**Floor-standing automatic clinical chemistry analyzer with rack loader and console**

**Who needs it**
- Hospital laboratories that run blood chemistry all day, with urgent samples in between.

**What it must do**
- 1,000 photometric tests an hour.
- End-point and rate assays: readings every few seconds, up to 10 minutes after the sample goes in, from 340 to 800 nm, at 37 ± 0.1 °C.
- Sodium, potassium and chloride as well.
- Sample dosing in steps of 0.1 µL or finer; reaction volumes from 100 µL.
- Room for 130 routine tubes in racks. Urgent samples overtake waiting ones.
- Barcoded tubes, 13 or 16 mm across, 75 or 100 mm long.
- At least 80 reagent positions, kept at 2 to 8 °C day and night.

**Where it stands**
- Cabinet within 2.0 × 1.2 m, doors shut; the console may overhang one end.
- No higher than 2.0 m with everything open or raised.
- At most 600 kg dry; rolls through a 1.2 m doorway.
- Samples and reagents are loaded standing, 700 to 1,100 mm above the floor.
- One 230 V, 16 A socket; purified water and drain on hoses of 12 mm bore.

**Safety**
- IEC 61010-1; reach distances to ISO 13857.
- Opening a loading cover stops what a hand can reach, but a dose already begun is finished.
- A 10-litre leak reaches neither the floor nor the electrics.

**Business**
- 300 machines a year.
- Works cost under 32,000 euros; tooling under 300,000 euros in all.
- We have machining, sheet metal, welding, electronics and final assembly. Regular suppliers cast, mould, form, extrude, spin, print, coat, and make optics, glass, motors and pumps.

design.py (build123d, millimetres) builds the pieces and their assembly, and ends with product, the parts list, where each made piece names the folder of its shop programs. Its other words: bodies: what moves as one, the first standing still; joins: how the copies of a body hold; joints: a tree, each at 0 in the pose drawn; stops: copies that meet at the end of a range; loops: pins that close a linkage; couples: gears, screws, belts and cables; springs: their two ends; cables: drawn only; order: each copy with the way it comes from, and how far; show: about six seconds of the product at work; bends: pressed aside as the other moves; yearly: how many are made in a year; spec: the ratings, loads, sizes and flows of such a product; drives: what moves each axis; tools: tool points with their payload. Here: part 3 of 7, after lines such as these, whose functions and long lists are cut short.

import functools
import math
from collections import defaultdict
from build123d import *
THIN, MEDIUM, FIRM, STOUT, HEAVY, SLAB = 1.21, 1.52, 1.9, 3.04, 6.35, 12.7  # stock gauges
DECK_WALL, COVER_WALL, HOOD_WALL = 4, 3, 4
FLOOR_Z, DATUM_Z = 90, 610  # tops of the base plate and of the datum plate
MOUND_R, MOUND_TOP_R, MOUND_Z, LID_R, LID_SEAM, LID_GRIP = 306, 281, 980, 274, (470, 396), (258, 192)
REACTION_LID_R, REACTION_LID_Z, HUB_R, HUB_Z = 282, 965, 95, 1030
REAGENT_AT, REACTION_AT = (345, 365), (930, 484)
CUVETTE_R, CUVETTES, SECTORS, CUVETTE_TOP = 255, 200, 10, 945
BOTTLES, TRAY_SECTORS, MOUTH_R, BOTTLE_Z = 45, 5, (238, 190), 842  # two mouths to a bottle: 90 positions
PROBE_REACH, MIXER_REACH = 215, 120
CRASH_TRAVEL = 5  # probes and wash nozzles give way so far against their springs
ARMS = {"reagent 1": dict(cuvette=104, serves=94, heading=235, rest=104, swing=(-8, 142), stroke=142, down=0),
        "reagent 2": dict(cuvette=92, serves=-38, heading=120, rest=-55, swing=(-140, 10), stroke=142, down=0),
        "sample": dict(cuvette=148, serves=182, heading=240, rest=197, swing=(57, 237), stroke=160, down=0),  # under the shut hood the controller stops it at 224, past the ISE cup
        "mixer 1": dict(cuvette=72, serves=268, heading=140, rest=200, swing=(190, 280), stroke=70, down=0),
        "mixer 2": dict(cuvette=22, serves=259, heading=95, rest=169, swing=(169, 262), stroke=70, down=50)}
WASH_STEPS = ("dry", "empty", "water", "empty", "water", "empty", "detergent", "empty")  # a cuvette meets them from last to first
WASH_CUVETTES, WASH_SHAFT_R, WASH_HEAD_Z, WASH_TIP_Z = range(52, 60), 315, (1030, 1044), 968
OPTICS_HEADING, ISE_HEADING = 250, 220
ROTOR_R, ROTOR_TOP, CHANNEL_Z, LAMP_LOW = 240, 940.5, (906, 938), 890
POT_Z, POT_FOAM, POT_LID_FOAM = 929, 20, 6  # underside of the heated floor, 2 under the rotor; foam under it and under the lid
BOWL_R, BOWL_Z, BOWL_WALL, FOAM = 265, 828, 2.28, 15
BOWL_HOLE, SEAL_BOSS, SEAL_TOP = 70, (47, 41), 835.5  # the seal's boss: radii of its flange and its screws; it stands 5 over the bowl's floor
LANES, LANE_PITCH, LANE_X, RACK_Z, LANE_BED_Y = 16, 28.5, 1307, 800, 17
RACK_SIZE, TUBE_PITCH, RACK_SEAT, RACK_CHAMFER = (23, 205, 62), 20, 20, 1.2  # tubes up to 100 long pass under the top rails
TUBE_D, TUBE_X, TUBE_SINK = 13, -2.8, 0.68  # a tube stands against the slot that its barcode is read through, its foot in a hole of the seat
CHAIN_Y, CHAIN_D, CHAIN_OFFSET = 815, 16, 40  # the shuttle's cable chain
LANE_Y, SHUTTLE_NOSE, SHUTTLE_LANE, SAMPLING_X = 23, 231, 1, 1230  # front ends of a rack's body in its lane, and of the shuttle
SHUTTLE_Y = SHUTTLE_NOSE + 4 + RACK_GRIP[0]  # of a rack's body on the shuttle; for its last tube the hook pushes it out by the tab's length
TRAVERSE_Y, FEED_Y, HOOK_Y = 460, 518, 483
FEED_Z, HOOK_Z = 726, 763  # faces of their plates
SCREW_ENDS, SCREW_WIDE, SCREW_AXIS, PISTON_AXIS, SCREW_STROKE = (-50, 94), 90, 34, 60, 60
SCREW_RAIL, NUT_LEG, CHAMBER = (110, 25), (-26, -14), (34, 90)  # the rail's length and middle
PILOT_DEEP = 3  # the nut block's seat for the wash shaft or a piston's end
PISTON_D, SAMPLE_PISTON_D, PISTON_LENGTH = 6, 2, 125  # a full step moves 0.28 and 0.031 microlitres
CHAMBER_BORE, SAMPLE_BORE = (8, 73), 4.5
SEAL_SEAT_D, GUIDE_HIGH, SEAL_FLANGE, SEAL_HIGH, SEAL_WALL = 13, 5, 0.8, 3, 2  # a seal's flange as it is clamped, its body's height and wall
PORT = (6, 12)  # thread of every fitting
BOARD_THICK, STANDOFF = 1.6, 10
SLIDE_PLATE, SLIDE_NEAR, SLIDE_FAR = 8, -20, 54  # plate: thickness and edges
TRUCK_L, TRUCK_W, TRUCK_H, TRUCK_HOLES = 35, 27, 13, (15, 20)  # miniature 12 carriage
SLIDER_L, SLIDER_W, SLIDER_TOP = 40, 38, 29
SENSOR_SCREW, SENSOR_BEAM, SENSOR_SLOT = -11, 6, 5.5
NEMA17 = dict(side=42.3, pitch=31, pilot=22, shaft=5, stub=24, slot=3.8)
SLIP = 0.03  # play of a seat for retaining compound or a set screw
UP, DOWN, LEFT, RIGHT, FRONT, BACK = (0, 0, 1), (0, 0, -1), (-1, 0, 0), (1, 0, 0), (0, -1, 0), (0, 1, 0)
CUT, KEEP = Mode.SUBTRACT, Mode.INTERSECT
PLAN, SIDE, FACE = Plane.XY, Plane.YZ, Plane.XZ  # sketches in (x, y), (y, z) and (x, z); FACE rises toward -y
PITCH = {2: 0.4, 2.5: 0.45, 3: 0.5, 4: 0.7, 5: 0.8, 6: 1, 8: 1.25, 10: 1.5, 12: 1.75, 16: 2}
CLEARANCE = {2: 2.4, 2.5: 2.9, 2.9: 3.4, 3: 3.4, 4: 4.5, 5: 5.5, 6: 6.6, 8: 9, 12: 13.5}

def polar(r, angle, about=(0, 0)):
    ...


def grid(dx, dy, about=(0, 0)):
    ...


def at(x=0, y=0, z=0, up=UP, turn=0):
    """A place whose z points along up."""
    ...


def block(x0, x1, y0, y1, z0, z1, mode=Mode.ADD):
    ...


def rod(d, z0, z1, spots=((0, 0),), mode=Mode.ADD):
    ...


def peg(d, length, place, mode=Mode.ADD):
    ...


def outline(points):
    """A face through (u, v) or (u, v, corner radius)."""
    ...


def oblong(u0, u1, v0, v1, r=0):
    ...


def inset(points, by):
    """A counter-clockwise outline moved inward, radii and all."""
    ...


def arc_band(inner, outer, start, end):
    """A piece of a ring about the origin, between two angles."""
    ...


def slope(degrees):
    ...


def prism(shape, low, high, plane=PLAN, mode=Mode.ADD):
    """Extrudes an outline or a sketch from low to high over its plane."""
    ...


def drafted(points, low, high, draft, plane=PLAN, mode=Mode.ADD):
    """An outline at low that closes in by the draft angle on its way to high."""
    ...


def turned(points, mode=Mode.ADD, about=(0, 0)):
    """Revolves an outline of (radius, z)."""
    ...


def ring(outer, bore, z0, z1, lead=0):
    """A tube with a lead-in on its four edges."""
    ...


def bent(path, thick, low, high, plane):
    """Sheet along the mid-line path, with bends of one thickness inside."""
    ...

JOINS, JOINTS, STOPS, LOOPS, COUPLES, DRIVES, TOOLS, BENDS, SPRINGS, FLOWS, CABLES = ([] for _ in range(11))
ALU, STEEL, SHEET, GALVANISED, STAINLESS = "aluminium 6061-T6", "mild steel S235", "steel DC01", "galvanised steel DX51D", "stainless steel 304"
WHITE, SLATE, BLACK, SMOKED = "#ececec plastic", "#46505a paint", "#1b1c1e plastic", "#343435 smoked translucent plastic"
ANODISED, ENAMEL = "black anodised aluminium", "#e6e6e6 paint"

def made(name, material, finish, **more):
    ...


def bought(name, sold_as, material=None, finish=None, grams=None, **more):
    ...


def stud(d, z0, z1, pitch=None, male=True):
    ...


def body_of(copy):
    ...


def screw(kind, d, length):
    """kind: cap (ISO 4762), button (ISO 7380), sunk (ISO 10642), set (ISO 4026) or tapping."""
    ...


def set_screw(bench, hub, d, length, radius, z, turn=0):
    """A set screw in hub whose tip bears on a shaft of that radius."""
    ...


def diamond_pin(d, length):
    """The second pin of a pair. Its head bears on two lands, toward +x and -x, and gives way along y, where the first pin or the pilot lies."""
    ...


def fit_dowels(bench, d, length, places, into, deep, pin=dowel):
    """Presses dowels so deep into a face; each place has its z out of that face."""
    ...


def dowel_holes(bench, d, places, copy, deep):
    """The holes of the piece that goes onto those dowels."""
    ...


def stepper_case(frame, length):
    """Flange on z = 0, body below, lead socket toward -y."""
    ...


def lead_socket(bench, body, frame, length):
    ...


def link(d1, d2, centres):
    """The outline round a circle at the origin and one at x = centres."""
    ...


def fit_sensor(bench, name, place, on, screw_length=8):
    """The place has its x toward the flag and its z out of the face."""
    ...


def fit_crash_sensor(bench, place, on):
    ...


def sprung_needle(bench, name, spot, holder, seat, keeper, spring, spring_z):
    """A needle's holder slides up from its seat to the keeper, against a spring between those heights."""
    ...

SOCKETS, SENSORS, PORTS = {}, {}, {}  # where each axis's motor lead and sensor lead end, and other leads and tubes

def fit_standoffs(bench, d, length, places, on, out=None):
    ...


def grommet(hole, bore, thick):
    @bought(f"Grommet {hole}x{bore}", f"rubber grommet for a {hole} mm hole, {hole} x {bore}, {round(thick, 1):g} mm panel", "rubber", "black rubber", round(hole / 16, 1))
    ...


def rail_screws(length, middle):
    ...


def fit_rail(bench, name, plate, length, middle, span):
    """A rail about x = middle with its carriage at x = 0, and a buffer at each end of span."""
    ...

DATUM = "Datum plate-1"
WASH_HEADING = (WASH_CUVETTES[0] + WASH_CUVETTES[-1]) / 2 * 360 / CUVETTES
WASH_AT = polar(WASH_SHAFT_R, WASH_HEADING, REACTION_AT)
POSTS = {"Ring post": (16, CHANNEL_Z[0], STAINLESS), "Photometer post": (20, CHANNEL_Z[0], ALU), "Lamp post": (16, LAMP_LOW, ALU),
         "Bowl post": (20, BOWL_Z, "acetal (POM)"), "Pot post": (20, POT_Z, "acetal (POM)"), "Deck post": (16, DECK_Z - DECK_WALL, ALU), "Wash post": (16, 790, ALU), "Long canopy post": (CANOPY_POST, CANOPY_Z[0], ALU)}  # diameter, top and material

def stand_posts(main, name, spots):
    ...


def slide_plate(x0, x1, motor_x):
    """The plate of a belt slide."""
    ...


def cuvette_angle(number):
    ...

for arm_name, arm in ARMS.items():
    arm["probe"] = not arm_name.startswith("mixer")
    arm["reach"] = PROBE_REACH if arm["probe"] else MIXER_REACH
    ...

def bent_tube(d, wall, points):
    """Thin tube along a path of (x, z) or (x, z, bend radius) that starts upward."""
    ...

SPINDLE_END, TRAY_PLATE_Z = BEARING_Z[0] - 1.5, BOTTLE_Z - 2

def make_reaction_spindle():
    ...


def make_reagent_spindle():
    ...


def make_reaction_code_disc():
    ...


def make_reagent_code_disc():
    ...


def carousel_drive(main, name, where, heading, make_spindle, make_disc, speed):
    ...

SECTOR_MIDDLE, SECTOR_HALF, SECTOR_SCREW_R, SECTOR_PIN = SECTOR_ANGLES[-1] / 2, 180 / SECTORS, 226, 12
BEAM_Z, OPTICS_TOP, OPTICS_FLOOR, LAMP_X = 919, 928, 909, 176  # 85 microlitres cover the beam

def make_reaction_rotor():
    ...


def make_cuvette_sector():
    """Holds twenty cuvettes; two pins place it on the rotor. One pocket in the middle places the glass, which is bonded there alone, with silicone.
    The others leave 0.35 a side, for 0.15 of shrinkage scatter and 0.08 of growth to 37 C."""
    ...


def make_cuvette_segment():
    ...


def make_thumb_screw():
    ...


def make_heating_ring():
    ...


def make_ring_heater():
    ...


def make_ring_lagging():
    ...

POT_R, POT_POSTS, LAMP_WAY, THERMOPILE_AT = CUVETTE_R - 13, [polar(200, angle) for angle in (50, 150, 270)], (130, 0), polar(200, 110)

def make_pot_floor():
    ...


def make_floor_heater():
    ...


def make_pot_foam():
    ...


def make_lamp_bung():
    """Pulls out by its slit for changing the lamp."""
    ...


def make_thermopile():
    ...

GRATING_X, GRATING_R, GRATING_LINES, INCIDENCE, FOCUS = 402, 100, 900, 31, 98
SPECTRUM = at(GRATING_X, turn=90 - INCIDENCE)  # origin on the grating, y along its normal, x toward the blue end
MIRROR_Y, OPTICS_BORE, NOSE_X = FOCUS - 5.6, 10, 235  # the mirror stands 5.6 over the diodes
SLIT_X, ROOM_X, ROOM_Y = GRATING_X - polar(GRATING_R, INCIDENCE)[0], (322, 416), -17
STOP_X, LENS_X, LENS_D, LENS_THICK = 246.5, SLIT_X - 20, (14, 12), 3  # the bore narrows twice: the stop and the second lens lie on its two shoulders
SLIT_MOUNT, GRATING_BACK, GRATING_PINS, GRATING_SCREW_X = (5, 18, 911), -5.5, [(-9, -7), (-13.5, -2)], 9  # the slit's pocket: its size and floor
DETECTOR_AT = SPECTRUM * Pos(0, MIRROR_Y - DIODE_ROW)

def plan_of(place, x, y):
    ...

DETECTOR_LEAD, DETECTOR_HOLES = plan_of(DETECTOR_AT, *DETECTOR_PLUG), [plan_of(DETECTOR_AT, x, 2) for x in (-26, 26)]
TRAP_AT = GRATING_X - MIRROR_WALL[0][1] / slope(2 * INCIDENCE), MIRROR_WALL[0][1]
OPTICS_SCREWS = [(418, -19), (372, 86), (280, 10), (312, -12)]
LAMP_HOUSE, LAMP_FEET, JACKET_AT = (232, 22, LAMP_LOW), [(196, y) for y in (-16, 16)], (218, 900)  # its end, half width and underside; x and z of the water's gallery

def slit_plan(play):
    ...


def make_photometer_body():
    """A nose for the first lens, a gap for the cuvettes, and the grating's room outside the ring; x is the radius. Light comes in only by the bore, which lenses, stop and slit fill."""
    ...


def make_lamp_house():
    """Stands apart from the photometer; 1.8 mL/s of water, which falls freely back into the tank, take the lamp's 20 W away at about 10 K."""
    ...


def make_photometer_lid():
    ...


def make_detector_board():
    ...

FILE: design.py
@bought("Lamp", "halogen lamp 12 V 20 W, prefocused on its flange", "glass and aluminium", "aluminium", 11)
def make_lamp():
    with BuildPart() as piece:
        prism(oblong(-14, 14, -8, 8, 3), 0, 2)
        turned([(0, -48), (4.5, -48, 4), (4.5, -28), (5.95, -28), (5.95, 0), (0, 0)])
    return piece.part


def lens(d):
    """Origin on the face that seats."""
    with BuildPart() as piece:
        rod(d - 0.05, -LENS_THICK, 0)
    return piece.part


@bought("Condenser lens", f"fused silica lens {LENS_D[0]} x {LENS_THICK}, f 20", "glass", "clear", 1)
def make_condenser_lens():
    return lens(LENS_D[0])


@bought("Lens", f"fused silica lens {LENS_D[1]} x {LENS_THICK}, f 20", "glass", "clear", 0.7)
def make_lens():
    return lens(LENS_D[1])


@bought("Aperture", f"black optical stop {LENS_D[0]} x 5 with spacer rim, hole 2", "stainless steel", "black steel", 2.5)
def make_aperture():
    with BuildPart() as piece:
        turned([(1, 0), (LENS_D[0] / 2 - 0.025, 0), (LENS_D[0] / 2 - 0.025, -5), (LENS_D[1] / 2, -5), (LENS_D[1] / 2, -1), (1, -1)])
    return piece.part


@bought("Slit", f"black optical slit 0.4 x 3 in a drop-in mount {SLIT_MOUNT[1]} x {SLIT_MOUNT[0]}", "aluminium", ANODISED, 3.5)
def make_slit():
    """Its pocket holds it upright, on the beam and on the Rowland circle."""
    with BuildPart() as piece:
        prism(slit_plan(0.05), SLIT_MOUNT[2], OPTICS_TOP - 0.1)
        block(-3, 3, -0.2, 0.2, BEAM_Z - 1.5, BEAM_Z + 1.5, CUT)
        for way in (LEFT, RIGHT):
            peg(6, 3, at(0.1 * way[0], 0, BEAM_Z, way), CUT)
    return piece.part


@bought("Fold mirror", "front-surface mirror bar 52 x 10 x 6, 45 degrees, with an order-sorting coat on its red half", "glass", "chrome", 5)
def make_fold_mirror():
    """Turns the spectrum down onto the diodes."""
    with BuildPart() as piece:
        prism([(-3, 3), (3, -3), (7, -3), (7, 3)], -26, 26, SIDE)
    return piece.part


@bought("Grating", f"concave flat-field grating 24 x 18, radius {GRATING_R}, {GRATING_LINES} lines a mm, 340 to 800 nm", "glass", "chrome", 7)
def make_grating():
    """Origin under the middle of its face."""
    with BuildPart() as piece:
        block(-12, 12, GRATING_BACK, 1.5, 0, 18)
        peg(2 * GRATING_R, 18, at(0, GRATING_R), CUT)
    return piece.part


@bought("Light trap", "self-adhesive black flock 24 x 16", "felt", "black rubber", 0.1)
def make_light_trap():
    with BuildPart() as piece:
        block(-12, 12, -8, 8, 0, 1)
    return piece.part


@made("Tube duct", STAINLESS, "stainless steel")
def make_tube_duct():
    """Stands still inside the spindle, and keeps the wash tubes off it."""
    with BuildPart() as piece:
        ring(13, 12, DATUM_Z - SLAB - 5, HUB_Z - 20)
    return piece.part


def reaction_unit(main):
    body = "reaction carousel"
    shaft = carousel_drive(main, body, REACTION_AT, 90, make_reaction_spindle, make_reaction_code_disc, 270)
    here = main.shifted(at(*REACTION_AT))
    spots = [polar(CUVETTE_R, 40 + 90 * k, REACTION_AT) for k in range(4)]
    posts = stand_posts(main, "Ring post", spots)
    bench = here.aside("heating ring unit", Rot(0, 0, OPTICS_HEADING))
    channel = bench.put(make_heating_ring)
    heater = bench.put(make_ring_heater, way="wound", glue=channel)
    main.fit(bench)
    main.screws(screw("sunk", 3, 12), [at(*spot, CHANNEL_Z[0] + 6) for spot in spots], channel, posts)

    optics = here.aside("photometer", Rot(0, 0, OPTICS_HEADING))
    feet = [(CUVETTE_R, 0, CHANNEL_Z[0] + 6), (380, 20, OPTICS_FLOOR)]
    posts = stand_posts(main, "Photometer post", [optics.point(*foot)[:2] for foot in feet])
    housing = optics.put(make_photometer_body)
    for d, start, end in ((LENS_D[0], NOSE_X, STOP_X), (LENS_D[1], STOP_X, LENS_X + LENS_THICK / 2)):
        optics.hole(housing, at(start, 0, BEAM_Z, LEFT), d, end - start, floor=-0.3 * d, flat=True)
    optics.hole(housing, at(NOSE_X - 1, 0, BEAM_Z, LEFT), OPTICS_BORE, ROOM_X[0] - NOSE_X + 1)
    optics.put(make_slit, at(SLIT_X), travel=20, glue=housing)
    for make, x in ((make_lens, LENS_X + LENS_THICK / 2), (make_aperture, STOP_X), (make_condenser_lens, STOP_X - 5)):
        optics.put(make, at(x, 0, BEAM_Z, RIGHT), way=LEFT, travel=x - NOSE_X + 4, glue=housing)
    # The grating lies against two dowels and a screw, which turns it by 57 nm a turn; it is bonded once a mercury line falls on the 546 nm diode
    fit_dowels(optics, 3, 10, [SPECTRUM * at(*spot, OPTICS_FLOOR) for spot in GRATING_PINS], housing, OPTICS_FLOOR - CHANNEL_Z[0])
    optics.put(make_grating, SPECTRUM * at(z=OPTICS_FLOOR), glue=housing)
    x, y = plan_of(SPECTRUM, GRATING_SCREW_X, GRATING_BACK)
    set_screw(optics.shifted(at(x, y - 1.5)), housing, 3, 12, 0, OPTICS_FLOOR + 5)
    optics.put(make_light_trap, at(*TRAP_AT, BEAM_Z, FRONT), glue=housing)
    board = optics.put(make_detector_board, DETECTOR_AT * at(z=OPTICS_FLOOR + 2))
    optics.screws(screw("cap", 3, 6), [at(*spot, OPTICS_FLOOR + 2 + BOARD_THICK) for spot in DETECTOR_HOLES], board, housing)
    optics.put(make_fold_mirror, SPECTRUM * at(0, MIRROR_Y, BEAM_Z), glue=housing)
    main.fit(optics)
    optics = main.shifted(optics.origin)
    optics.screws(screw("sunk", 4, 16), [at(*foot) for foot in feet], housing, posts)
    lid, mouth = optics.put(make_photometer_lid), at(LAMP_X, 0, BEAM_Z, LEFT)
    optics.screws(screw("cap", 3, 8), [at(*spot, OPTICS_TOP + MEDIUM) for spot in OPTICS_SCREWS], lid, housing)
    optics.put(grommet(8, 5, MEDIUM), at(*DETECTOR_LEAD, OPTICS_TOP + MEDIUM), press=lid)

    posts = stand_posts(main, "Lamp post", [optics.point(*foot, 0)[:2] for foot in LAMP_FEET])
    bench = optics.aside("lamp house unit")
    house = bench.put(make_lamp_house)
    bench.hole(house, mouth, 12, 50, point=True)
    bench.hole(house, at(LAMP_HOUSE[0], 0, BEAM_Z, RIGHT), 6, 6)
    jacket = [at(JACKET_AT[0], way[1] * LAMP_HOUSE[1], JACKET_AT[1], way) for way in (FRONT, BACK)]
    for port, make in zip(jacket, (make_orifice_fitting, make_tube_fitting)):
        fit_port(bench, house, port, 5, LAMP_HOUSE[1] + 0.2, make)
    PORTS["lamp house"] = [bench.shifted(port).through("frame", (0, 0, 10), (0, 0, 30)) for port in jacket]
    bench.screws(screw("cap", 3, 8), [mouth * at(x, 0, 2) for x in (-10, 10)], bench.put(make_lamp, mouth, way=LEFT, travel=52), house)  # changed through the hatch and a hole of the rotor
    main.fit(bench)
    optics.screws(screw("cap", 4, 30), [at(*foot, LAMP_HOUSE[2] + 22) for foot in LAMP_FEET], house, posts, sink=OPTICS_TOP - LAMP_HOUSE[2] - 22)

    optics.put(make_ring_lagging, way="wound", glue=heater)
    posts, bench = stand_posts(main, "Pot post", [optics.point(*spot, 0)[:2] for spot in POT_POSTS]), optics.aside("pot floor unit")
    floor = bench.put(make_pot_floor)
    bench.put(make_thermopile, at(*THERMOPILE_AT, POT_Z), way=DOWN, glue=floor)
    bench.put(make_pot_foam, way=DOWN, glue=bench.put(make_floor_heater, way=DOWN, glue=floor))
    main.fit(bench, UP, 60)
    optics.screws(screw("sunk", 3, 12), [at(*spot, POT_Z + STOUT) for spot in POT_POSTS], floor, posts)
    optics.put(make_lamp_bung, at(*LAMP_WAY), travel=14, press=floor)
    rotor = here.put(make_reaction_rotor, body=body)
    here.screws(screw("cap", 5, 16), [at(*polar(17.5, 90 * k), ROTOR_TOP) for k in range(4)], rotor, shaft)
    here.hole(DATUM, at(z=DATUM_Z), 13.1, SLAB)
    here.put(make_tube_duct, travel=400, glue=DATUM)
    turns = [Rot(0, 0, 360 / SECTORS * k) for k in range(SECTORS)]
    sectors = [here.put(make_cuvette_sector, turn, body) for turn in turns]
    for turn, sector in zip(turns, sectors):
        here.hole(rotor, turn * at(*polar(SECTOR_SCREW_R, SECTOR_MIDDLE), ROTOR_TOP), 4, HEAVY, PITCH[4])
        for way in (-1, 1):
            here.hole(rotor, turn * at(*polar(SECTOR_SCREW_R, SECTOR_MIDDLE + way * SECTOR_PIN), ROTOR_TOP), 4, HEAVY)
        here.put(make_cuvette_segment, turn, body, glue=sector)
    here.many(make_thumb_screw, [turn * at(*polar(SECTOR_SCREW_R, SECTOR_MIDDLE), ROTOR_TOP + 3) for turn in turns], body, UP, 14)


# ---------------------------------------------------------------- reagent unit: cold bowl, coolers, tray and bottles

COOLER_R, BOWL_POST_R, DRAIN_AT, SCAN_HEADING, SCAN_Z = 180, 200, polar(120, 65), 135, 880
BOTTLE_ANGLE, TRAY_R = 360 / BOTTLES, (112, 256)


@made("Cold bowl", "aluminium 5052-H32", "aluminium")
def make_cold_bowl():
    top = MOUND_Z - DECK_WALL
    with BuildPart() as piece:
        turned([(BOWL_HOLE / 2, BOWL_Z), (BOWL_R, BOWL_Z, 10), (BOWL_R, top), (BOWL_R - BOWL_WALL, top), (BOWL_R - BOWL_WALL, BOWL_Z + BOWL_WALL, 10 - BOWL_WALL), (BOWL_HOLE / 2, BOWL_Z + BOWL_WALL)])
    return piece.part


@made("Bowl floor foam", "foam", "white rubber")
def make_bowl_floor_foam():
    with BuildPart() as piece:
        with BuildSketch(PLAN.offset(BOWL_Z - FOAM)):
            Circle(BOWL_R)
            Circle(SEAL_BOSS[0] + 1, mode=CUT)
            with PolarLocations(BOWL_POST_R, 4):
                Circle(10.5, mode=CUT)
            with PolarLocations(COOLER_R, 4, 45):
                RectangleRounded(64, 64, 3, mode=CUT)
            with Locations(DRAIN_AT):
                Circle(10, mode=CUT)
        extrude(amount=FOAM)
    return piece.part


@bought("Bowl lagging", "self-adhesive closed-cell foam strip 163 x 15", "foam", "white rubber", 135)
def make_bowl_lagging():
    """Covers the whole wall, up to the deck, which presses its corner in; it is cut out for the scan window and the lid's switch."""
    top = MOUND_Z - DECK_WALL
    with BuildPart() as piece:
        turned([(BOWL_R, BOWL_Z - FOAM), (BOWL_R + FOAM, BOWL_Z - FOAM), (BOWL_R + FOAM, top - 4), (BOWL_R + FOAM - 4, top), (BOWL_R, top)])
        prism(arc_band(BOWL_R - 1, BOWL_R + FOAM + 1, SCAN_HEADING - 3, SCAN_HEADING + 3), SCAN_Z - 14, SCAN_Z + 14, mode=CUT)
        prism(Rot(0, 0, LID_SWITCH_HEADING) * outline([(BOWL_R + 1.5, -11), (BOWL_R + 8.5, -11), (BOWL_R + 8.5, 14), (BOWL_R + FOAM + 2, 14), (BOWL_R + FOAM + 2, 20), (BOWL_R + 1.5, 20)]), top - 6.5, top, mode=CUT)
    return piece.part


@made("Seal boss", "PVC", WHITE)
def make_seal_boss():
    """Stands up through the bowl's floor, so that condensate runs to the drain and not onto the seal; the tray's plate roofs it."""
    neck = BOWL_HOLE / 2 - 0.3
    with BuildPart() as piece:
        turned([(26, BOWL_Z - 14), (SEAL_BOSS[0], BOWL_Z - 14), (SEAL_BOSS[0], BOWL_Z), (neck, BOWL_Z), (neck, SEAL_TOP - 0.6), (neck - 0.6, SEAL_TOP), (31.5, SEAL_TOP), (30.95, SEAL_TOP - 0.6),
                (30.95, SEAL_TOP - 7.5), (26, SEAL_TOP - 7.5)])
    return piece.part


@bought("Lip seal", "rotary lip seal 50 x 62 x 7 for the cold bowl", "rubber NBR", "black rubber", 9)
def make_lip_seal():
    with BuildPart() as piece:
        turned([(25, 0), (27, 0), (27, 5), (29.5, 5), (29.5, 0), (31, 0), (31, 7), (26.5, 7), (25, 2)])
    return piece.part


@bought("Drain spigot", "flanged hose spigot 10, for a hose of 9 bore", "PVC", "grey plastic", 3)
def make_drain_spigot():
    with BuildPart() as piece:
        turned([(4, -28), (4.95, -28), (4.95, -2), (8, -2), (8, 0), (4.95, 0), (4.95, BOWL_WALL), (4, BOWL_WALL)])
    return piece.part


@bought("Scan window", f"self-adhesive sealed double pane 28 x 28 x {FOAM}, anti-fog", "acrylic", "clear", 5)
def make_scan_window():
    with BuildPart() as piece:
        prism(arc_band(BOWL_R, BOWL_R + FOAM, SCAN_HEADING - 3, SCAN_HEADING + 3), SCAN_Z - 14, SCAN_Z + 14)
        prism(arc_band(BOWL_R + 1, BOWL_R + FOAM - 1, SCAN_HEADING - 2.6, SCAN_HEADING + 2.6), SCAN_Z - 12, SCAN_Z + 12, mode=CUT)
    return piece.part


@bought("Cooler", "thermoelectric cooler with cold block, finned sink, fan and thermostat, 24 V 72 W", "aluminium", "aluminium", 950)
def make_cooler():
    with BuildPart() as piece:
        block(-30, 30, -30, 30, -FOAM - 2, 0)
        block(-45, 45, -45, 45, -FOAM - 50, -FOAM - 2)
        with GridLocations(10, 1, 8, 1), Locations((0, 0, -FOAM - 30)):
            Box(7, 90, 40, mode=CUT)
        prism(oblong(-45, 45, -45, 45, 6), -FOAM - 70, -FOAM - 50)
        turned([(16, -FOAM - 70), (43, -FOAM - 70), (43, -FOAM - 53), (16, -FOAM - 53)], CUT)
    return piece.part


@bought("Barcode reader", "fixed barcode scanner module 5 V 0.3 A", "zinc", BLACK, 70)
def make_barcode_reader():
    with BuildPart() as piece:
        prism(oblong(-18, 22, -20, 20, 3), 0, 60)
        block(-18, -16.5, -14, 14, 40, 56, CUT)
        block(22, 38, -9, 9, 0, 4)
    return piece.part


@made("Tray plate", "aluminium 5052-H32", "aluminium")
def make_tray_plate():
    with BuildPart() as piece:
        rod(2 * TRAY_R[1] - 12, TRAY_PLATE_Z - STOUT, TRAY_PLATE_Z)
        rod(20.1, TRAY_PLATE_Z - STOUT, TRAY_PLATE_Z, mode=CUT)
    return piece.part


def wedge(inner, outer, side):
    """The plan of one bottle's place, so far inside the dividing lines."""
    half = lambda r: r * slope(BOTTLE_ANGLE / 2) - side
    return [(inner, -half(inner), 2), (outer, -half(outer), 3), (outer, half(outer), 3), (inner, half(inner), 2)]


TRAY_PLACES = [Rot(0, 0, BOTTLE_ANGLE * k) for k in range(BOTTLES // TRAY_SECTORS)]
TRAY_SCREWS = [polar(TRAY_R[0] - 8, BOTTLE_ANGLE * k) for k in (1, 7)]


@made("Tray sector", "ABS", "#e8e2cf plastic")
def make_tray_sector():
    """Nine pockets: a floor with dividers between them and two end stops for each."""
    with BuildPart() as piece:
        prism(arc_band(TRAY_R[0] - 16, TRAY_R[1], 0.1 - BOTTLE_ANGLE / 2, 360 / TRAY_SECTORS - BOTTLE_ANGLE / 2 - 0.1), TRAY_PLATE_Z, BOTTLE_Z)
        rod(CLEARANCE[4], TRAY_PLATE_Z, BOTTLE_Z, TRAY_SCREWS, CUT)
        for k, place in enumerate(TRAY_PLACES):
            drafted(oblong(TRAY_R[0], TRAY_R[0] + 2, -5, 5), BOTTLE_Z, BOTTLE_Z + 30, 0.6, Plane(place))
            drafted(oblong(TRAY_R[1] - 3, TRAY_R[1] - 1, -12, 12), BOTTLE_Z, BOTTLE_Z + 30, 0.6, Plane(place))
            if k:
                drafted(oblong(TRAY_R[0] + 12, TRAY_R[1] - 12, -1, 1), BOTTLE_Z, BOTTLE_Z + 30, 0.6, Plane(place * Rot(0, 0, -BOTTLE_ANGLE / 2)))
    return piece.part


@bought("Reagent bottle", "twin reagent cassette, wedge, 2 x 70 mL", "HDPE", "#e9d23a plastic", 26, prop=True)
def make_reagent_bottle():
    plan, mouths = wedge(TRAY_R[0] + 2.4, TRAY_R[1] - 3.4, 1.4), [(r, 0) for r in MOUTH_R]
    with BuildPart() as piece:
        prism(plan, BOTTLE_Z, BOTTLE_Z + 76)
        rod(17, BOTTLE_Z + 76, BOTTLE_Z + 92, mouths)
        prism(inset(plan, 1), BOTTLE_Z + 1, BOTTLE_Z + 75, mode=CUT)
        rod(14, BOTTLE_Z + 74, BOTTLE_Z + 92, mouths, CUT)
    return piece.part


def crossing(arm, radius, side):
    """The heading at which an arm's probe stands over that radius of the reagent tray."""
    span = math.dist(arm["at"], REAGENT_AT)
    toward = math.degrees(math.atan2(REAGENT_AT[1] - arm["at"][1], REAGENT_AT[0] - arm["at"][0]))
    return toward + side * math.degrees(math.acos((span ** 2 + PROBE_REACH ** 2 - radius ** 2) / (2 * span * PROBE_REACH)))


for arm_name, radius, side in zip(("reagent 1", "reagent 2"), MOUTH_R, (-1, 1)):
    arm = ARMS[arm_name]
    arm["draws"] = crossing(arm, radius, side)
    arm["bottle at"] = polar(PROBE_REACH, arm["draws"], arm["at"])
    arm["bottle angle"] = math.degrees(math.atan2(arm["bottle at"][1] - REAGENT_AT[1], arm["bottle at"][0] - REAGENT_AT[0]))


SAMPLING_AT = SAMPLING_X + TUBE_X, ARMS["sample"]["at"][1] + math.sqrt(PROBE_REACH ** 2 - (SAMPLING_X + TUBE_X - ARMS["sample"]["at"][0]) ** 2)
READERS = [at(*REAGENT_AT, turn=SCAN_HEADING) * at(BOWL_R + 40, 0, BOWL_Z), at(SAMPLING_X - 90, SAMPLING_AT[1], BOWL_Z, turn=180)]  # for bottles, and for the tube under the probe


def barcode_readers(main):
    for reader in READERS:
        (stand,) = stand_posts(main, "Bowl post", [tuple((reader * Pos(30, 0, 0)).position)[:2]])
        main.screws(screw("button", 5, 16), [reader * at(30, 0, 4)], main.put(make_barcode_reader, reader), stand)


def reagent_unit(main):
    body = "reagent carousel"
    shaft = carousel_drive(main, body, REAGENT_AT, 210, make_reagent_spindle, make_reagent_code_disc, 300)
    here = main.shifted(at(*REAGENT_AT))
    spots = [polar(BOWL_POST_R, 90 * k, REAGENT_AT) for k in range(4)]
    posts = stand_posts(main, "Bowl post", spots)
    bench, floor = here.aside("cold bowl unit"), BOWL_Z + BOWL_WALL
    bowl = bench.put(make_cold_bowl)
    bench.hole(bowl, at(*DRAIN_AT, floor), 10, BOWL_WALL)
    bench.hole(bowl, Rot(0, 0, SCAN_HEADING) * at(BOWL_R + 1, 0, SCAN_Z, RIGHT), 20, 6)
    bench.put(make_drain_spigot, at(*DRAIN_AT, BOWL_Z), way=DOWN, glue=bowl)
    bench.put(make_scan_window, way=(*polar(1, SCAN_HEADING), 0), glue=bowl)
    boss = bench.put(make_seal_boss, way=DOWN, glue=bowl)
    bench.screws(screw("button", 4, 12), [at(*polar(SEAL_BOSS[1], 120 * k), floor) for k in range(3)], bowl, boss)
    bench.put(make_lip_seal, at(z=SEAL_TOP - 0.5, up=DOWN), press=boss)  # its groove and its lip face the wet side
    bench.put(make_bowl_floor_foam, way=DOWN, glue=bowl)
    for k in range(4):
        place = Rot(0, 0, 45 + 90 * k) * at(COOLER_R, 0, BOWL_Z)
        bench.screws(screw("button", 4, 10), [place * at(0, y, BOWL_WALL) for y in (-24, 24)], bowl, bench.put(make_cooler, place, way=DOWN))
    bench.put(make_bowl_lagging, way="wound", glue=bowl)
    main.fit(bench)
    main.screws(screw("button", 5, 16), [at(*spot, floor) for spot in spots], bowl, posts)
    plate = here.put(make_tray_plate, body=body, travel=130)
    TOOLS.append({"on": plate, "at": here.point(0, 0, BOTTLE_Z), "payload_kg": 8})
    here.screws(screw("cap", 5, 16), [at(*polar(17.5, 90 * k), TRAY_PLATE_Z) for k in range(4)], plate, shaft)
    for k in range(TRAY_SECTORS):
        turn = Rot(0, 0, 360 / TRAY_SECTORS * k)
        sector = here.put(make_tray_sector, turn, body, UP, 130)
        for spot in TRAY_SCREWS:
            here.hole(plate, turn * at(*spot, TRAY_PLATE_Z), 4, STOUT, PITCH[4])
        here.many(screw("button", 4, 6), [turn * at(*spot, BOTTLE_Z) for spot in TRAY_SCREWS], body, UP, 10)
        if k in (0, 1, 3):
            here.many(make_reagent_bottle, [turn * place for place in TRAY_PLACES], body, UP, 130, rests=sector)


# ---------------------------------------------------------------- screw slides: three syringes and the wash head's lift

def screw_frame(rod_hole, key_holes=()):
    """A C of sheet: the rail on its web, the motor under one flange, the chamber or the shaft's guide on the other."""
    low, high = SCREW_ENDS[0] - STOUT / 2, SCREW_ENDS[1] + STOUT / 2
    with BuildPart() as piece:
        bent([(low, SCREW_AXIS + 22), (low, -STOUT / 2), (high, -STOUT / 2), (high, PISTON_AXIS + 16)], STOUT, -SCREW_WIDE / 2, SCREW_WIDE / 2, FACE)
        peg(NEMA17["pilot"] + 0.3, STOUT, at(SCREW_ENDS[0], 0, SCREW_AXIS, LEFT), CUT)
        peg(rod_hole, STOUT, at(SCREW_ENDS[1], 0, PISTON_AXIS, RIGHT), CUT)
        for y in key_holes:
            peg(8, STOUT, at(SCREW_ENDS[1], y, SCREW_AXIS, RIGHT), CUT)
    return piece.part


@made("Syringe frame", STAINLESS, "stainless steel")
def make_syringe_frame():
    return screw_frame(CHAMBER_BORE[0])


WASH_FEET = (-35, 35)


@made("Wash frame", STAINLESS, "stainless steel")
def make_wash_frame():
    return screw_frame(12.6, WASH_FEET)


@made("Nut block", ALU, ANODISED)
def make_nut_block():
    with BuildPart() as piece:
        prism([(NUT_LEG[0], TRUCK_H), (SLIDER_L / 2, TRUCK_H), (SLIDER_L / 2, TRUCK_H + 10), (NUT_LEG[1], TRUCK_H + 10, 5.5), (NUT_LEG[1], PISTON_AXIS + 9), (NUT_LEG[0], PISTON_AXIS + 9)], -16, 16, FACE)
    return piece.part


@made("Screw flag", STAINLESS, "stainless steel")
def make_screw_flag():
    with BuildPart() as piece:
        bent([(16 + THIN / 2, TRUCK_H + 10), (16 + THIN / 2, SENSOR_SLOT), (29, SENSOR_SLOT)], THIN, -6, 6, SIDE)
    return piece.part


@functools.cache
def screw_motor(lead, part):
    """A size 42 stepper whose shaft is a Tr8 screw 120 long, and its nut; the nut's origin is the face of its flange. A syringe's nut has a second half, sprung against the first."""
    threads = {"screw": stud(8, 3, 120, 2), "nut": stud(8, -3.5, 11.5, 2, False)}.get(part, [])

    @bought(f"Lead {lead} motor {part}", f"stepper linear drive, size 42 x 40, 1.7 A, lead screw Tr8 x {lead}, 120 long" + ", with anti-backlash nut" * (lead == 2), {"nut": "brass"}.get(part, "steel"),
            {"case": "black paint", "screw": "rolled steel", "nut": "brass"}[part], {"case": 280, "screw": 58, "nut": 14}[part], threads=threads)
    def make_screw_motor():
        if part == "case":
            return stepper_case(dict(NEMA17, shaft=8), 40)
        with BuildPart() as piece:
            if part == "screw":
                rod(8, -35.95, 120)
            else:
                turned([(4, -3.5), (11, -3.5), (11, 0), (5.1, 0), (5.1, 11.5), (4, 11.5)])
                if lead == 2:
                    ring(9.4, 8.4, 11.5, 17)  # the spring, drawn as a sleeve
                    ring(10.2, 8.2, 17, 24)
        return piece.part
    return make_screw_motor


SCREW_SENSOR = at(SCREW_STROKE + 4, 30, 0, turn=-90)


def screw_slide(bench, name, make_frame, lead, raised, force, speed):
    """Gives the frame and the nut block, which is drawn so far up its stroke."""
    frame, moved = bench.put(make_frame), bench.shifted(at(raised))
    carriage = fit_rail(moved, name, frame, SCREW_RAIL[0], SCREW_RAIL[1] - raised, (-raised, SCREW_STROKE - raised))
    slider = moved.put(make_nut_block, body=name, travel=80)
    moved.screws(screw("cap", 3, 8), [at(x, y, TRUCK_H + 5) for x, y in grid(*TRUCK_HOLES)], slider, carriage, sink=5)
    moved.hole(slider, at(NUT_LEG[0], 0, SCREW_AXIS, LEFT), 10.4, 14)
    moved.hole(slider, at(NUT_LEG[1], 0, PISTON_AXIS, RIGHT), 12 + SLIP, PILOT_DEEP, ream=True, flat=True)
    moved.screws(screw("cap", 3, 6), [at(0, 16 + THIN, TRUCK_H + 5, BACK)], moved.put(make_screw_flag, body=name, way=BACK), slider)
    fit_sensor(bench, name, SCREW_SENSOR, frame, 6)
    nut_place, motor = at(NUT_LEG[0], 0, SCREW_AXIS, RIGHT), bench.shifted(at(SCREW_ENDS[0] - STOUT, 0, SCREW_AXIS, RIGHT))
    nut = moved.put(screw_motor(lead, "nut"), nut_place, name, LEFT, 13)
    moved.screws(screw("cap", 3, 10), [at(NUT_LEG[0] - 3.5, y, SCREW_AXIS, LEFT) for y in (-8, 8)], nut, slider)
    rotor_body = motor.joint(name + " motor", "hinge", "frame", (0, 0, 0), UP)
    case, rotor = motor.unit([(screw_motor(lead, "case"), "frame"), (screw_motor(lead, "screw"), rotor_body)], way=DOWN, travel=130)
    motor.screws(screw("cap", 3, 6), [at(x, y, STOUT) for x, y in grid(NEMA17["pitch"], NEMA17["pitch"])], frame, case)
    SOCKETS[name] = lead_socket(motor, "frame", NEMA17, 40)
    COUPLES.append({"follows": rotor_body, "drive": name, "ratio": -360 / lead, "between": [rotor, nut], "unit": True})
    DRIVES.append({"joint": name, "by": [case, rotor], "rated": force, "peak": 1.5 * force, "speed": speed})
    return frame, slider


def chamber_block():
    with BuildPart() as piece:
        block(-CHAMBER[0] / 2, CHAMBER[0] / 2, -CHAMBER[0] / 2, CHAMBER[0] / 2, 0, CHAMBER[1])
    return piece.part


@made("Syringe chamber", "acrylic", "clear")
def make_syringe_chamber():
    return chamber_block()


@made("Sample chamber", "acrylic", "clear")
def make_sample_chamber():
    return chamber_block()


def piston(d):
    """The ceramic floats 0.3 each way in its steel end, without end play, so that the guide alone centres it; drawn as one piece."""
    with BuildPart() as piece:
        turned([(0, 0), (3.9, 0), (3.9, 16), (d / 2, 16), (d / 2, PISTON_LENGTH - d / 3), (d / 3, PISTON_LENGTH), (0, PISTON_LENGTH)])
    return piece.part


@bought("Piston", f"ground zirconia piston {PISTON_D} x {PISTON_LENGTH} in a floating steel end, tapped M4", "ceramic", "white plastic", 26)
def make_piston():
    return piston(PISTON_D)


@bought("Sample piston", f"ground zirconia piston {SAMPLE_PISTON_D} x {PISTON_LENGTH} in a floating steel end, tapped M4", "ceramic", "white plastic", 10)
def make_sample_piston():
    return piston(SAMPLE_PISTON_D)


def cup_seal(d):
    """Rigid, and open toward the liquid; the spring in its groove, which holds each lip 0.15 proud when free, is left off, simplified.
    It is drawn as fitted: the chamber's screws clamp its flange from 1 to 0.8, so that it can't shift when the piston turns back."""
    inner, outer, top = d / 2, d / 2 + SEAL_WALL, SEAL_FLANGE + SEAL_HIGH - 0.2
    with BuildPart() as piece:
        turned([(inner + 0.1, 0), (SEAL_SEAT_D / 2 - 0.1, 0), (SEAL_SEAT_D / 2 - 0.1, SEAL_FLANGE), (outer, SEAL_FLANGE), (outer, top), (outer - 0.4, top), (outer - 0.4, 1.8), (inner + 0.4, 1.8), (inner + 0.4, top), (inner, top),
                (inner, top - 1)])
    return piece.part


@bought("Piston seal", f"flanged spring-energised PTFE piston seal {PISTON_D} x {PISTON_D + 2 * SEAL_WALL}, flange {SEAL_SEAT_D} x 1", "PTFE", WHITE, 0.4)
def make_piston_seal():
    return cup_seal(PISTON_D)


@bought("Sample seal", f"flanged spring-energised PTFE piston seal {SAMPLE_PISTON_D} x {SAMPLE_PISTON_D + 2 * SEAL_WALL}, flange {SEAL_SEAT_D} x 1", "PTFE", WHITE, 0.3)
def make_sample_seal():
    return cup_seal(SAMPLE_PISTON_D)


def piston_guide(bore):
    """Stands on the frame, in the seal's seat, and clamps the seal's flange."""
    with BuildPart() as piece:
        ring(SEAL_SEAT_D - 0.04, bore, 0, GUIDE_HIGH)
    return piece.part

@made("Piston guide", "acetal (POM)", WHITE)
def make_piston_guide():
    return piston_guide(PISTON_D + 0.1)


@made("Sample guide", "acetal (POM)", WHITE)
def make_sample_guide():
    return piston_guide(SAMPLE_PISTON_D + 0.05)


def port_screw():
    """The sealing ring under its head is left off."""
    rod(PORT[0], -PORT[1], 0)
    prism([polar(5.8, 60 * k) for k in range(6)], 0, 10)


@bought("Tube fitting", "PEEK fitting M6 x 12 with face seal, for tube to 3 mm", "PEEK", "#d9cfb4 plastic", 1.5, threads=stud(PORT[0], 0, -PORT[1]))
def make_tube_fitting():
    with BuildPart() as piece:
        port_screw()
        rod(3.1, -PORT[1], 10, mode=CUT)
    return piece.part


@bought("Orifice fitting", "PEEK fitting M6 x 12 with face seal and an orifice of 0.4, for tube to 3 mm", "PEEK", "#d9cfb4 plastic", 1.5, threads=stud(PORT[0], 0, -PORT[1]))
def make_orifice_fitting():
    """Passes 1.8 mL/s. With every well, nozzle and probe open at once, and the lamp, the water pump gives 17 of its 20 mL/s, so its bypass still holds 2 bar."""
    with BuildPart() as piece:
        port_screw()
        rod(3.1, 1 - PORT[1], 10, mode=CUT)
        rod(0.4, -PORT[1], 1 - PORT[1], mode=CUT)
    return piece.part


@bought("Blanking plug", "PEEK plug M6 x 12 with face seal", "PEEK", "#d9cfb4 plastic", 1.5, threads=stud(PORT[0], 0, -PORT[1]))
def make_blanking_plug():
    with BuildPart() as piece:
        port_screw()
    return piece.part


@bought("Hose fitting", "PP hose nipple M6 x 12 with face seal, barb 6", "PP", WHITE, 1.5, threads=stud(PORT[0], 0, -PORT[1]))
def make_hose_fitting():
    with BuildPart() as piece:
        port_screw()
        rod(6, 10, 22)
        rod(4, -PORT[1], 22, mode=CUT)
    return piece.part


@bought("Pressure sensor", "pressure transmitter -1 to 10 bar, 5 V, M6 x 12 with face seal", "stainless steel 316", "stainless steel", 22, threads=stud(PORT[0], 0, -PORT[1]))
def make_pressure_sensor():
    """Finds a clot in the sample probe: the syringe stops at 3 bar."""
    with BuildPart() as piece:
        port_screw()
        rod(14, 10, 32)
    return piece.part


def fit_port(bench, block_copy, place, passage, depth, make=make_tube_fitting):
    """A tapped port with a passage so wide and deep under it."""
    bench.hole(block_copy, place, PORT[0], PORT[1] + 2, PITCH[PORT[0]])
    if depth > PORT[1] + 2:
        bench.hole(block_copy, place * Pos(0, 0, 1), passage, depth + 1)
    bench.put(make, place, way=tuple((place * Pos(0, 0, 1)).position - place.position), travel=PORT[1] + 2)


def syringe(main, name, place, panel):
    bench = main.aside(name + " unit", place)
    frame, slider = screw_slide(bench, name, make_syringe_frame, 2, 0, 140, 25)
    fine = name == "sample syringe"
    make_rod, make_guide, make_seal, make_chamber = (make_sample_piston, make_sample_guide, make_sample_seal, make_sample_chamber) if fine else (make_piston, make_piston_guide, make_piston_seal, make_syringe_chamber)
    plunger = bench.put(make_rod, at(NUT_LEG[1] - PILOT_DEEP, 0, PISTON_AXIS, RIGHT), name, RIGHT, 140)
    bench.screws(screw("cap", 4, 20), [at(NUT_LEG[0], 0, PISTON_AXIS, LEFT)], slider, plunger)
    top = bench.shifted(at(SCREW_ENDS[1] + STOUT, 0, PISTON_AXIS, RIGHT))
    head = top.aside(name + " chamber")
    chamber, seat = head.put(make_chamber), GUIDE_HIGH + SEAL_FLANGE
    head.hole(chamber, at(z=-1, up=DOWN), SEAL_SEAT_D, seat + 1, ream=True, flat=True)
    head.hole(chamber, at(z=seat, up=DOWN), (SAMPLE_PISTON_D if fine else PISTON_D) + 2 * SEAL_WALL, SEAL_HIGH, flat=True)
    head.hole(chamber, at(up=DOWN), *((SAMPLE_BORE, CHAMBER[1] / 2) if fine else CHAMBER_BORE))
    head.put(make_seal, at(z=GUIDE_HIGH), way=DOWN, travel=12)
    head.put(make_guide, way=DOWN, travel=8)
    top.fit(head, UP, 14)
    top.screws(screw("cap", 3, 12), [at(x, 0, -STOUT, DOWN) for x in (-11, 11)], frame, chamber)
    gauge = at(-CHAMBER[0] / 2, 0, CHAMBER[1] / 2, LEFT)
    fit_port(top, chamber, gauge, 3, CHAMBER[0] / 2 * fine, make_pressure_sensor if fine else make_blanking_plug)
    PORTS[name + " gauge"] = top.shifted(gauge).through("frame", (0, 0, 32), (0, 0, 48))
    ports = at(0, CHAMBER[0] / 2, CHAMBER[1] - 28, BACK), at(z=CHAMBER[1])  # water comes in at the side, and pushes the dose out of the probe
    for port, passage in zip(ports, ((3, CHAMBER[0] / 2), (SAMPLE_BORE, CHAMBER[1] / 2)) if fine else ((3, 0), (3, 20))):  # the sample's narrow bore is drilled from both ends
        fit_port(top, chamber, port, *passage)
    FLOWS.append({"of": "water", "bar": 2, "in": top.shifted(ports[0]).point(0, 0, 5), "out": top.shifted(ports[1]).point(0, 0, 5), "bore": 0.3})
    main.fit(bench, FRONT, 260)
    here = main.shifted(place)
    here.screws(screw("cap", 3, 6), [at(x, -31) for x in (-25, 70)], frame, panel)
    for place in (*map(at, rail_screws(*SCREW_RAIL)), SCREW_SENSOR * at(SENSOR_SCREW)):
        here.hole(panel, place, 4.5, 2 * STOUT)  # room for the screw's tip
    return [top.shifted(port).through("frame", (0, 0, 10), (0, 0, 30)) for port in ports]


WASH_RAISED = 53  # at the foot of the stroke the nozzles stand on the cuvettes' floors, pushed back 1 against their springs
WASH_ORIGIN_Z = POSTS["Wash post"][1] + STOUT - SCREW_ENDS[0]
FILLING = [k for k, step in enumerate(WASH_STEPS) if step in ("water", "detergent")]
PAIR_SHIFT = 0.6  # a filling nozzle stands so far out, which leaves it and its overflow tube 0.9 each from the cuvette's walls
NOZZLES = [polar(CUVETTE_R + PAIR_SHIFT * (k in FILLING), cuvette_angle(number) - WASH_HEADING) for k, number in enumerate(WASH_CUVETTES)]
NOZZLE_D, NOZZLE_WALL, NOZZLE_SLANT, COLLAR_HIGH, NOZZLE_KEEPER_Z = 2, 0.4, 8, 2, WASH_HEAD_Z[1] + 14
NOZZLE_SPRING = 5.2, 0.4, NOZZLE_KEEPER_Z - WASH_HEAD_Z[1] - COLLAR_HIGH  # outside, wire and fitted length
NOZZLE_TOP, KEEPER_POSTS, WASH_DOWEL_R, KEY_ARM = NOZZLE_KEEPER_Z + 14, [(CUVETTE_R + 15, y) for y in (-6, 6)], 4.2, 7
OVERFLOW_D, OVERFLOW_WALL, OVERFLOW_SET, OVERFLOW_JOG, OVERFLOW_BEND, OVERFLOW_RISE = 1.2, 0.2, 1.6, 5, 30, (25, 20)  # beside its nozzle, then so much further in; height of its mouth over the tip, and of its lower straight
OVERFLOW_PATH = [(0, 0), (0, OVERFLOW_RISE[1], 4), (-OVERFLOW_JOG, OVERFLOW_RISE[1] + OVERFLOW_JOG / slope(OVERFLOW_BEND), 4), (-OVERFLOW_JOG, NOZZLE_TOP - WASH_TIP_Z - OVERFLOW_RISE[0])]


def over_cuvette(k, inward=0, z=0):
    """The place of a nozzle, x along its cuvette's radius."""
    return Rot(0, 0, cuvette_angle(WASH_CUVETTES[k]) - WASH_HEADING) * at(CUVETTE_R + PAIR_SHIFT * (k in FILLING) - inward, 0, z)


@made("Wash shaft", "stainless steel 303", "ground steel")
def make_wash_shaft():
    with BuildPart() as piece:
        rod(12, WASH_ORIGIN_Z + WASH_RAISED + NUT_LEG[1] - PILOT_DEEP, WASH_HEAD_Z[0] + 6)
    return piece.part


@made("Wash head", ALU, ANODISED)
def make_wash_head():
    """Origin on the reaction carousel's axis, x toward the shaft."""
    with BuildPart() as piece:
        prism([(CUVETTE_R - 11, -38, 5), (CUVETTE_R + 9, -38, 5), (CUVETTE_R + 12, -12, 8), (WASH_SHAFT_R + 12, -12, 12), (WASH_SHAFT_R + 12, 12, 12), (CUVETTE_R + 12, 12, 8),
               (CUVETTE_R + 9, 38, 5), (CUVETTE_R - 11, 38, 5)], *WASH_HEAD_Z)
        rod(12.05, WASH_HEAD_Z[0], WASH_HEAD_Z[0] + 6, [(WASH_SHAFT_R, 0)], CUT)
    return piece.part


@made("Wash nozzle", "stainless steel 316", "polished steel")
def make_wash_nozzle():
    """Its tip is cut on a slant, so that it still draws when it stands on the floor."""
    with BuildPart() as piece:
        ring(NOZZLE_D, NOZZLE_D - 2 * NOZZLE_WALL, WASH_TIP_Z, NOZZLE_TOP)
        split(bisect_by=Plane((NOZZLE_D / 2, 0, WASH_TIP_Z), z_dir=(slope(NOZZLE_SLANT), 0, 1)))
    return piece.part


@made("Nozzle collar", "stainless steel 303", "stainless steel")
def make_nozzle_collar():
    """Rests on the head; its shoulder stops on the keeper, which guides its stem."""
    high = NOZZLE_KEEPER_Z - WASH_HEAD_Z[1]
    with BuildPart() as piece:
        turned([(0, 0), (3.25, 0), (3.25, COLLAR_HIGH), (2.1, COLLAR_HIGH), (2.1, high - CRASH_TRAVEL), (1.6, high - CRASH_TRAVEL), (1.6, high + 2), (0, high + 2)])
    return piece.part


@made("Nozzle spring", STAINLESS, "stainless steel")
def make_nozzle_spring():
    outer, wire, fitted = NOZZLE_SPRING
    with BuildPart() as piece:
        ring(outer, outer - 2 * wire, 0, fitted)
    return piece.part


@made("Nozzle keeper", STAINLESS, "stainless steel")
def make_nozzle_keeper():
    with BuildPart() as piece:
        prism([(CUVETTE_R - 6, -35, 2), (CUVETTE_R + 20, -35, 4), (CUVETTE_R + 20, 12, 4), (CUVETTE_R + 4, 35, 2), (CUVETTE_R - 6, 35, 2), (CUVETTE_R - 4, 12, 40), (CUVETTE_R - 4, -12, 40)],
              NOZZLE_KEEPER_Z, NOZZLE_KEEPER_Z + MEDIUM)
        rod(3.5, NOZZLE_KEEPER_Z, NOZZLE_KEEPER_Z + MEDIUM, NOZZLES, CUT)
    return piece.part


@made("Nozzle key", STAINLESS, "stainless steel")
def make_nozzle_key():
    """Runs on a pin under the head, and keeps the drying tip square to its cuvette."""
    with BuildPart() as piece:
        prism(link(6, 6, KEY_ARM), 0, STOUT)
    return piece.part


@made("Overflow tube", "stainless steel 316", "polished steel")
def make_overflow_tube():
    """Draws off what a filling nozzle gives beyond 4 under the cuvette's rim: 2 mL/s at -50 kPa, twice the fill. It is soldered to its nozzle and gives way with it; its jog keys the pair."""
    with BuildPart() as piece:
        bent_tube(OVERFLOW_D, OVERFLOW_WALL, OVERFLOW_PATH)
    return piece.part


@bought("Fill orifice", "PEEK union 5 x 14 with ferrules and a ruby orifice of 0.3, for tubes 2 and 3", "PEEK", "#d9cfb4 plastic", 0.3)
def make_fill_orifice():
    """Passes 1 mL/s at the 2 bar that the pump's bypass holds: 0.4 s of the valve put 0.4 mL into a cuvette of 0.6."""
    with BuildPart() as piece:
        turned([(NOZZLE_D / 2, -5), (2.5, -5), (2.5, 9), (1.55, 9), (1.55, 1), (0.15, 1), (0.15, 0), (NOZZLE_D / 2, 0)])
    return piece.part


@bought("Drying tip", "alumina drying tip 4.2 x 3.4 x 10, with a tapered and grooved foot", "ceramic", WHITE, 0.4)
def make_drying_tip():
    """Its taper finds the cuvette from 0.9 off the middle; the nozzle bends that far under 2 N."""
    plan = oblong(-2.1, 2.1, -1.7, 1.7)
    with BuildPart() as piece:
        prism(plan, 1.5, 10)
        drafted(plan, 1.5, 0, 18)
        rod(NOZZLE_D + 0.05, 0, 10, mode=CUT)
        block(-3, 3, -0.3, 0.3, 0, 0.3, CUT)
    return piece.part


@bought("Wide washer", "large washer ISO 7093, 4.3 x 12 x 1", "stainless steel", "stainless steel", 0.8)
def make_wide_washer():
    with BuildPart() as piece:
        ring(12, 4.3, 0, 1)
    return piece.part


def wash_lift(main):
    place = at(*REACTION_AT, turn=WASH_HEADING) * Location(Plane((WASH_SHAFT_R + PISTON_AXIS, 0, WASH_ORIGIN_Z), x_dir=UP, z_dir=LEFT))
    bench = main.aside("wash lift unit", place)
    feet = [(SCREW_ENDS[0], y, SCREW_AXIS) for y in WASH_FEET]
    posts = stand_posts(main, "Wash post", [bench.point(*foot)[:2] for foot in feet])
    frame, slider = screw_slide(bench, "wash lift", make_wash_frame, 8, WASH_RAISED, 45, 150)
    seat = at(WASH_RAISED + NUT_LEG[1] - PILOT_DEEP, WASH_DOWEL_R, PISTON_AXIS, RIGHT, 90)  # a pilot and a diamond pin at each end of the shaft place and clock the head
    fit_dowels(bench, 2, 10, [seat], slider, 5, diamond_pin)
    shaft = bench.shifted(place.inverse()).put(make_wash_shaft, at(*WASH_AT, turn=WASH_HEADING), "wash lift", UP, 90)
    dowel_holes(bench, 2, [seat], shaft, 5)
    bench.screws(screw("cap", 4, 20), [at(WASH_RAISED + NUT_LEG[0], 0, PISTON_AXIS, LEFT)], slider, shaft)
    for foot in feet:  # the frame shifts 1.5 each way on its posts, and is clamped with the nozzles standing in a setting gauge on the rotor
        bench.hole(frame, at(*foot, RIGHT), 7, STOUT)
    bench.many(make_wide_washer, [at(*foot, RIGHT) for foot in feet], way=[(4, 0, 0), (0, 0, 60)])
    main.fit(bench)
    main.shifted(place).screws(screw("cap", 4, 12), [at(x + 1, y, z, RIGHT) for x, y, z in feet], [], posts, travel=200)
    return shaft


def wash_head(main, shaft):
    place = at(*REACTION_AT, turn=WASH_HEADING)
    bench = main.aside("wash head unit", place)
    head = bench.put(make_wash_head, body="wash lift")
    low, high = WASH_HEAD_Z
    fit_dowels(bench, 2, 16, [over_cuvette(0, -KEY_ARM, low) * at(up=DOWN)], head, 6)
    nozzles, collars, bodies = [], [], [f"nozzle {k + 1}" for k in range(len(NOZZLES))]
    for k, body in enumerate(bodies):
        bench.hole(head, over_cuvette(k, z=high), NOZZLE_D + 0.1, high - low)
        if k in FILLING:
            twin = bench.aside(body + " pair")
            nozzles.append(twin.put(make_wash_nozzle, over_cuvette(k), body))
            twin.put(make_overflow_tube, over_cuvette(k, OVERFLOW_SET, WASH_TIP_Z + OVERFLOW_RISE[0]), body, LEFT, 10, solder=nozzles[k])
            bench.hole(head, over_cuvette(k, OVERFLOW_SET + OVERFLOW_JOG, high), OVERFLOW_D + 0.4, high - low)
            bench.fit(twin, DOWN, 46)
        else:
            nozzles.append(bench.put(make_wash_nozzle, over_cuvette(k), body, UP, 80))
        collars.append(bench.put(make_nozzle_collar, over_cuvette(k, z=high), body, UP, 30, glue=nozzles[k]))
        bench.hole(collars[k], over_cuvette(k, z=high) * at(up=DOWN), NOZZLE_D + 0.05, NOZZLE_KEEPER_Z + 2 - high)
    springs = bench.many(make_nozzle_spring, [at(*spot, high + COLLAR_HIGH) for spot in NOZZLES], "wash lift", UP, 30)
    pillars = fit_standoffs(bench, 3, NOZZLE_KEEPER_Z - high, [at(*spot, high) for spot in KEEPER_POSTS], head)
    keeper = bench.put(make_nozzle_keeper, body="wash lift")
    bench.screws(screw("cap", 3, 6), [at(*spot, NOZZLE_KEEPER_Z + MEDIUM) for spot in KEEPER_POSTS], keeper, pillars)
    fit_crash_sensor(bench, over_cuvette(0, z=NOZZLE_KEEPER_Z + MEDIUM) * Rot(0, 0, 180), keeper)  # the drying tip is the first to meet a rim
    for body, spot, collar, spring in zip(bodies, NOZZLES, collars, springs):
        sprung_needle(bench, body, spot, collar, head, keeper, spring, (high + COLLAR_HIGH, NOZZLE_KEEPER_Z))
    for k in FILLING:
        bench.put(make_fill_orifice, over_cuvette(k, z=NOZZLE_TOP), bodies[k], UP, 8, crimp=nozzles[k])
    key = bench.put(make_nozzle_key, over_cuvette(0, z=low - 9), bodies[0], DOWN, 60, glue=nozzles[0])
    for x, play in ((0, 0.05), (KEY_ARM, 0.1)):
        bench.hole(key, over_cuvette(0, -x, low - 9 + STOUT), 2 + play, STOUT)
    bench.put(make_drying_tip, over_cuvette(0, z=WASH_TIP_Z), bodies[0], DOWN, 14, glue=nozzles[0])
    seat = at(WASH_SHAFT_R, WASH_DOWEL_R, low + 6)
    fit_dowels(main.shifted(place), 2, 10, [seat], shaft, 5, diamond_pin)
    dowel_holes(bench, 2, [seat], head, 8)
    main.fit(bench, UP, 30)
    main.shifted(place).screws(screw("cap", 4, 16), [at(WASH_SHAFT_R, 0, WASH_HEAD_Z[1])], head, shaft)


# ---------------------------------------------------------------- rack loader: lanes, traverse, sampling feed and hook

SHUTTLE_X, LANE_MIDDLE = LANE_X + LANE_PITCH * SHUTTLE_LANE, LANE_X + LANE_PITCH * (LANES - 1) / 2
TRAVERSE_Z = DATUM_Z - SLAB + SLIDE_PLATE
GROOVE_Y = RACK_SIZE[1] - 5  # the cross groove under a rack's tail: the hook's blade comes up between two racks, and enters it sideways
SLIDER_SCREWS = [(-15, -13), (15, -13), (0, 12)]
HOOK_PLATE_SCREWS = [(-1, -15), *SLIDER_SCREWS[1:]]  # between the hook's slider and its buffer
BED_POSTS = grid(190, 72, (-123, 8))
TUBE_Y = [12 + TUBE_PITCH * k for k in range(10)]
# rail's length and middle, span, x of the motor and of the idler, ends of the plate
SLIDES = {"traverse": (560, 150, (SAMPLING_X - SHUTTLE_X, LANE_PITCH * (LANES - 1 - SHUTTLE_LANE)), -135, 435, (-160, 460)),
          "feed": (260, 100, (0, 200), 240, -40, (-55, 265)),
          "hook": (295, -102, (LANE_Y - SHUTTLE_Y, 20), -263, 57, (-288, 72))}


@made("Traverse plate", ALU, ANODISED)
def make_traverse_plate():
    with BuildPart() as piece:
        slide_plate(*SLIDES["traverse"][5], SLIDES["traverse"][3])
    return piece.part


@made("Feed plate", ALU, ANODISED)
def make_feed_plate():
    with BuildPart() as piece:
        slide_plate(*SLIDES["feed"][5], SLIDES["feed"][3])
    return piece.part


@made("Hook plate", ALU, ANODISED)
def make_hook_plate():
    with BuildPart() as piece:
        slide_plate(*SLIDES["hook"][5], SLIDES["hook"][3])
        block(*SLIDES["hook"][5], -35, SLIDE_NEAR, -SLIDE_PLATE, 0)
    return piece.part


@made("Slider", ALU, ANODISED)
def make_slider():
    with BuildPart() as piece:
        block(-SLIDER_L / 2, SLIDER_L / 2, -SLIDER_W / 2, SLIDER_W / 2, TRUCK_H, SLIDER_TOP)
    return piece.part


RISER_WALL = 12


@made("Shuttle riser", ALU, ANODISED)
def make_shuttle_riser():
    """Milled, so that its two faces are parallel and the shuttle's nose meets the lanes."""
    low, high = SLIDER_TOP, FEED_Z - SLIDE_PLATE - TRAVERSE_Z
    with BuildPart() as piece:
        prism([(-19, low), (44, low), (44, high - RISER_WALL, 8.5), (130, high - RISER_WALL), (130, high), (26, high), (26, low + RISER_WALL, 8.5), (-19, low + RISER_WALL)], -20, 20, SIDE)
    return piece.part


@made("Chain bracket", STEEL, "zinc steel")
def make_chain_bracket():
    """On the feed plate's tail; origin on the shuttle's middle line."""
    start = FEED_Y + SLIDES["feed"][5][1] - 22
    with BuildPart() as piece:
        prism([(-6, start, 3), (20, start, 3), (CHAIN_OFFSET + 18, CHAIN_Y - 17, 3), (CHAIN_OFFSET + 18, CHAIN_Y + 17, 3), (CHAIN_OFFSET - 2, CHAIN_Y + 17, 3), (-6, start + 22, 3)], FEED_Z, FEED_Z + STOUT)
    return piece.part


CHAIN_FIXED_X = SHUTTLE_X + CHAIN_OFFSET + sum(SLIDES["traverse"][2]) / 2  # at the middle of the travel


@made("Chain trough", GALVANISED, "zinc steel")
def make_chain_trough():
    low = DATUM_Z + MEDIUM / 2
    with BuildPart() as piece:
        bent([(CHAIN_Y - 24, low + 16), (CHAIN_Y - 24, low), (CHAIN_Y + 24, low), (CHAIN_Y + 24, low + 16)], MEDIUM, SAMPLING_X, CHAIN_FIXED_X + 22, SIDE)
    return piece.part


@bought("Chain end", "end link of a cable chain 16 x 16, bend radius 48", "PA", BLACK, 5)
def make_chain_end():
    with BuildPart() as piece:
        block(0, 16, -10, 10, 0, CHAIN_D + 4)
        block(0, 16, -17, 17, 0, 3)
        peg(CHAIN_D + 0.4, 16, at(0, 0, CHAIN_D / 2 + 2, RIGHT), CUT)
    return piece.part


def fit_chain_end(bench, place, on, way):
    bench.screws(screw("cap", 3, 6), [place * at(8, y, 3) for y in (-13.5, 13.5)], bench.put(make_chain_end, place, body_of(on), way, 20), on)


@bought("Rack sensor", "reflective photo sensor 5 V with lead, range 30", "PC", BLACK, 4)
def make_rack_sensor():
    """Looks along -y. As the shuttle passes the lanes, it sees which hold a rack."""
    with BuildPart() as piece:
        block(-5, 5, 0, 12, 0, 14)
        block(-4, 4, 12, 21, 0, 3)
        block(-3, 3, 0, 0.5, 4, 12, CUT)
    return piece.part


@made("Hook", STAINLESS, "stainless steel")
def make_hook():
    blade, low = SHUTTLE_Y + GROOVE_Y - HOOK_Y, SLIDER_TOP + FIRM / 2
    with BuildPart() as piece:
        bent([(blade, RACK_Z + 5.5 - HOOK_Z), (blade, low), (SLIDER_L / 2, low)], FIRM, -16, 19, FACE)
        for y0, y1 in ((-20, -4), (4, 20)):
            block(blade - 3, -SLIDER_L / 2, y0, y1, 0, 60, CUT)
        for way in (-1, 1):
            block(blade - 3, blade + 3, way * 1.5, way * 5, RACK_Z - 1 - HOOK_Z, 60, CUT)
    return piece.part
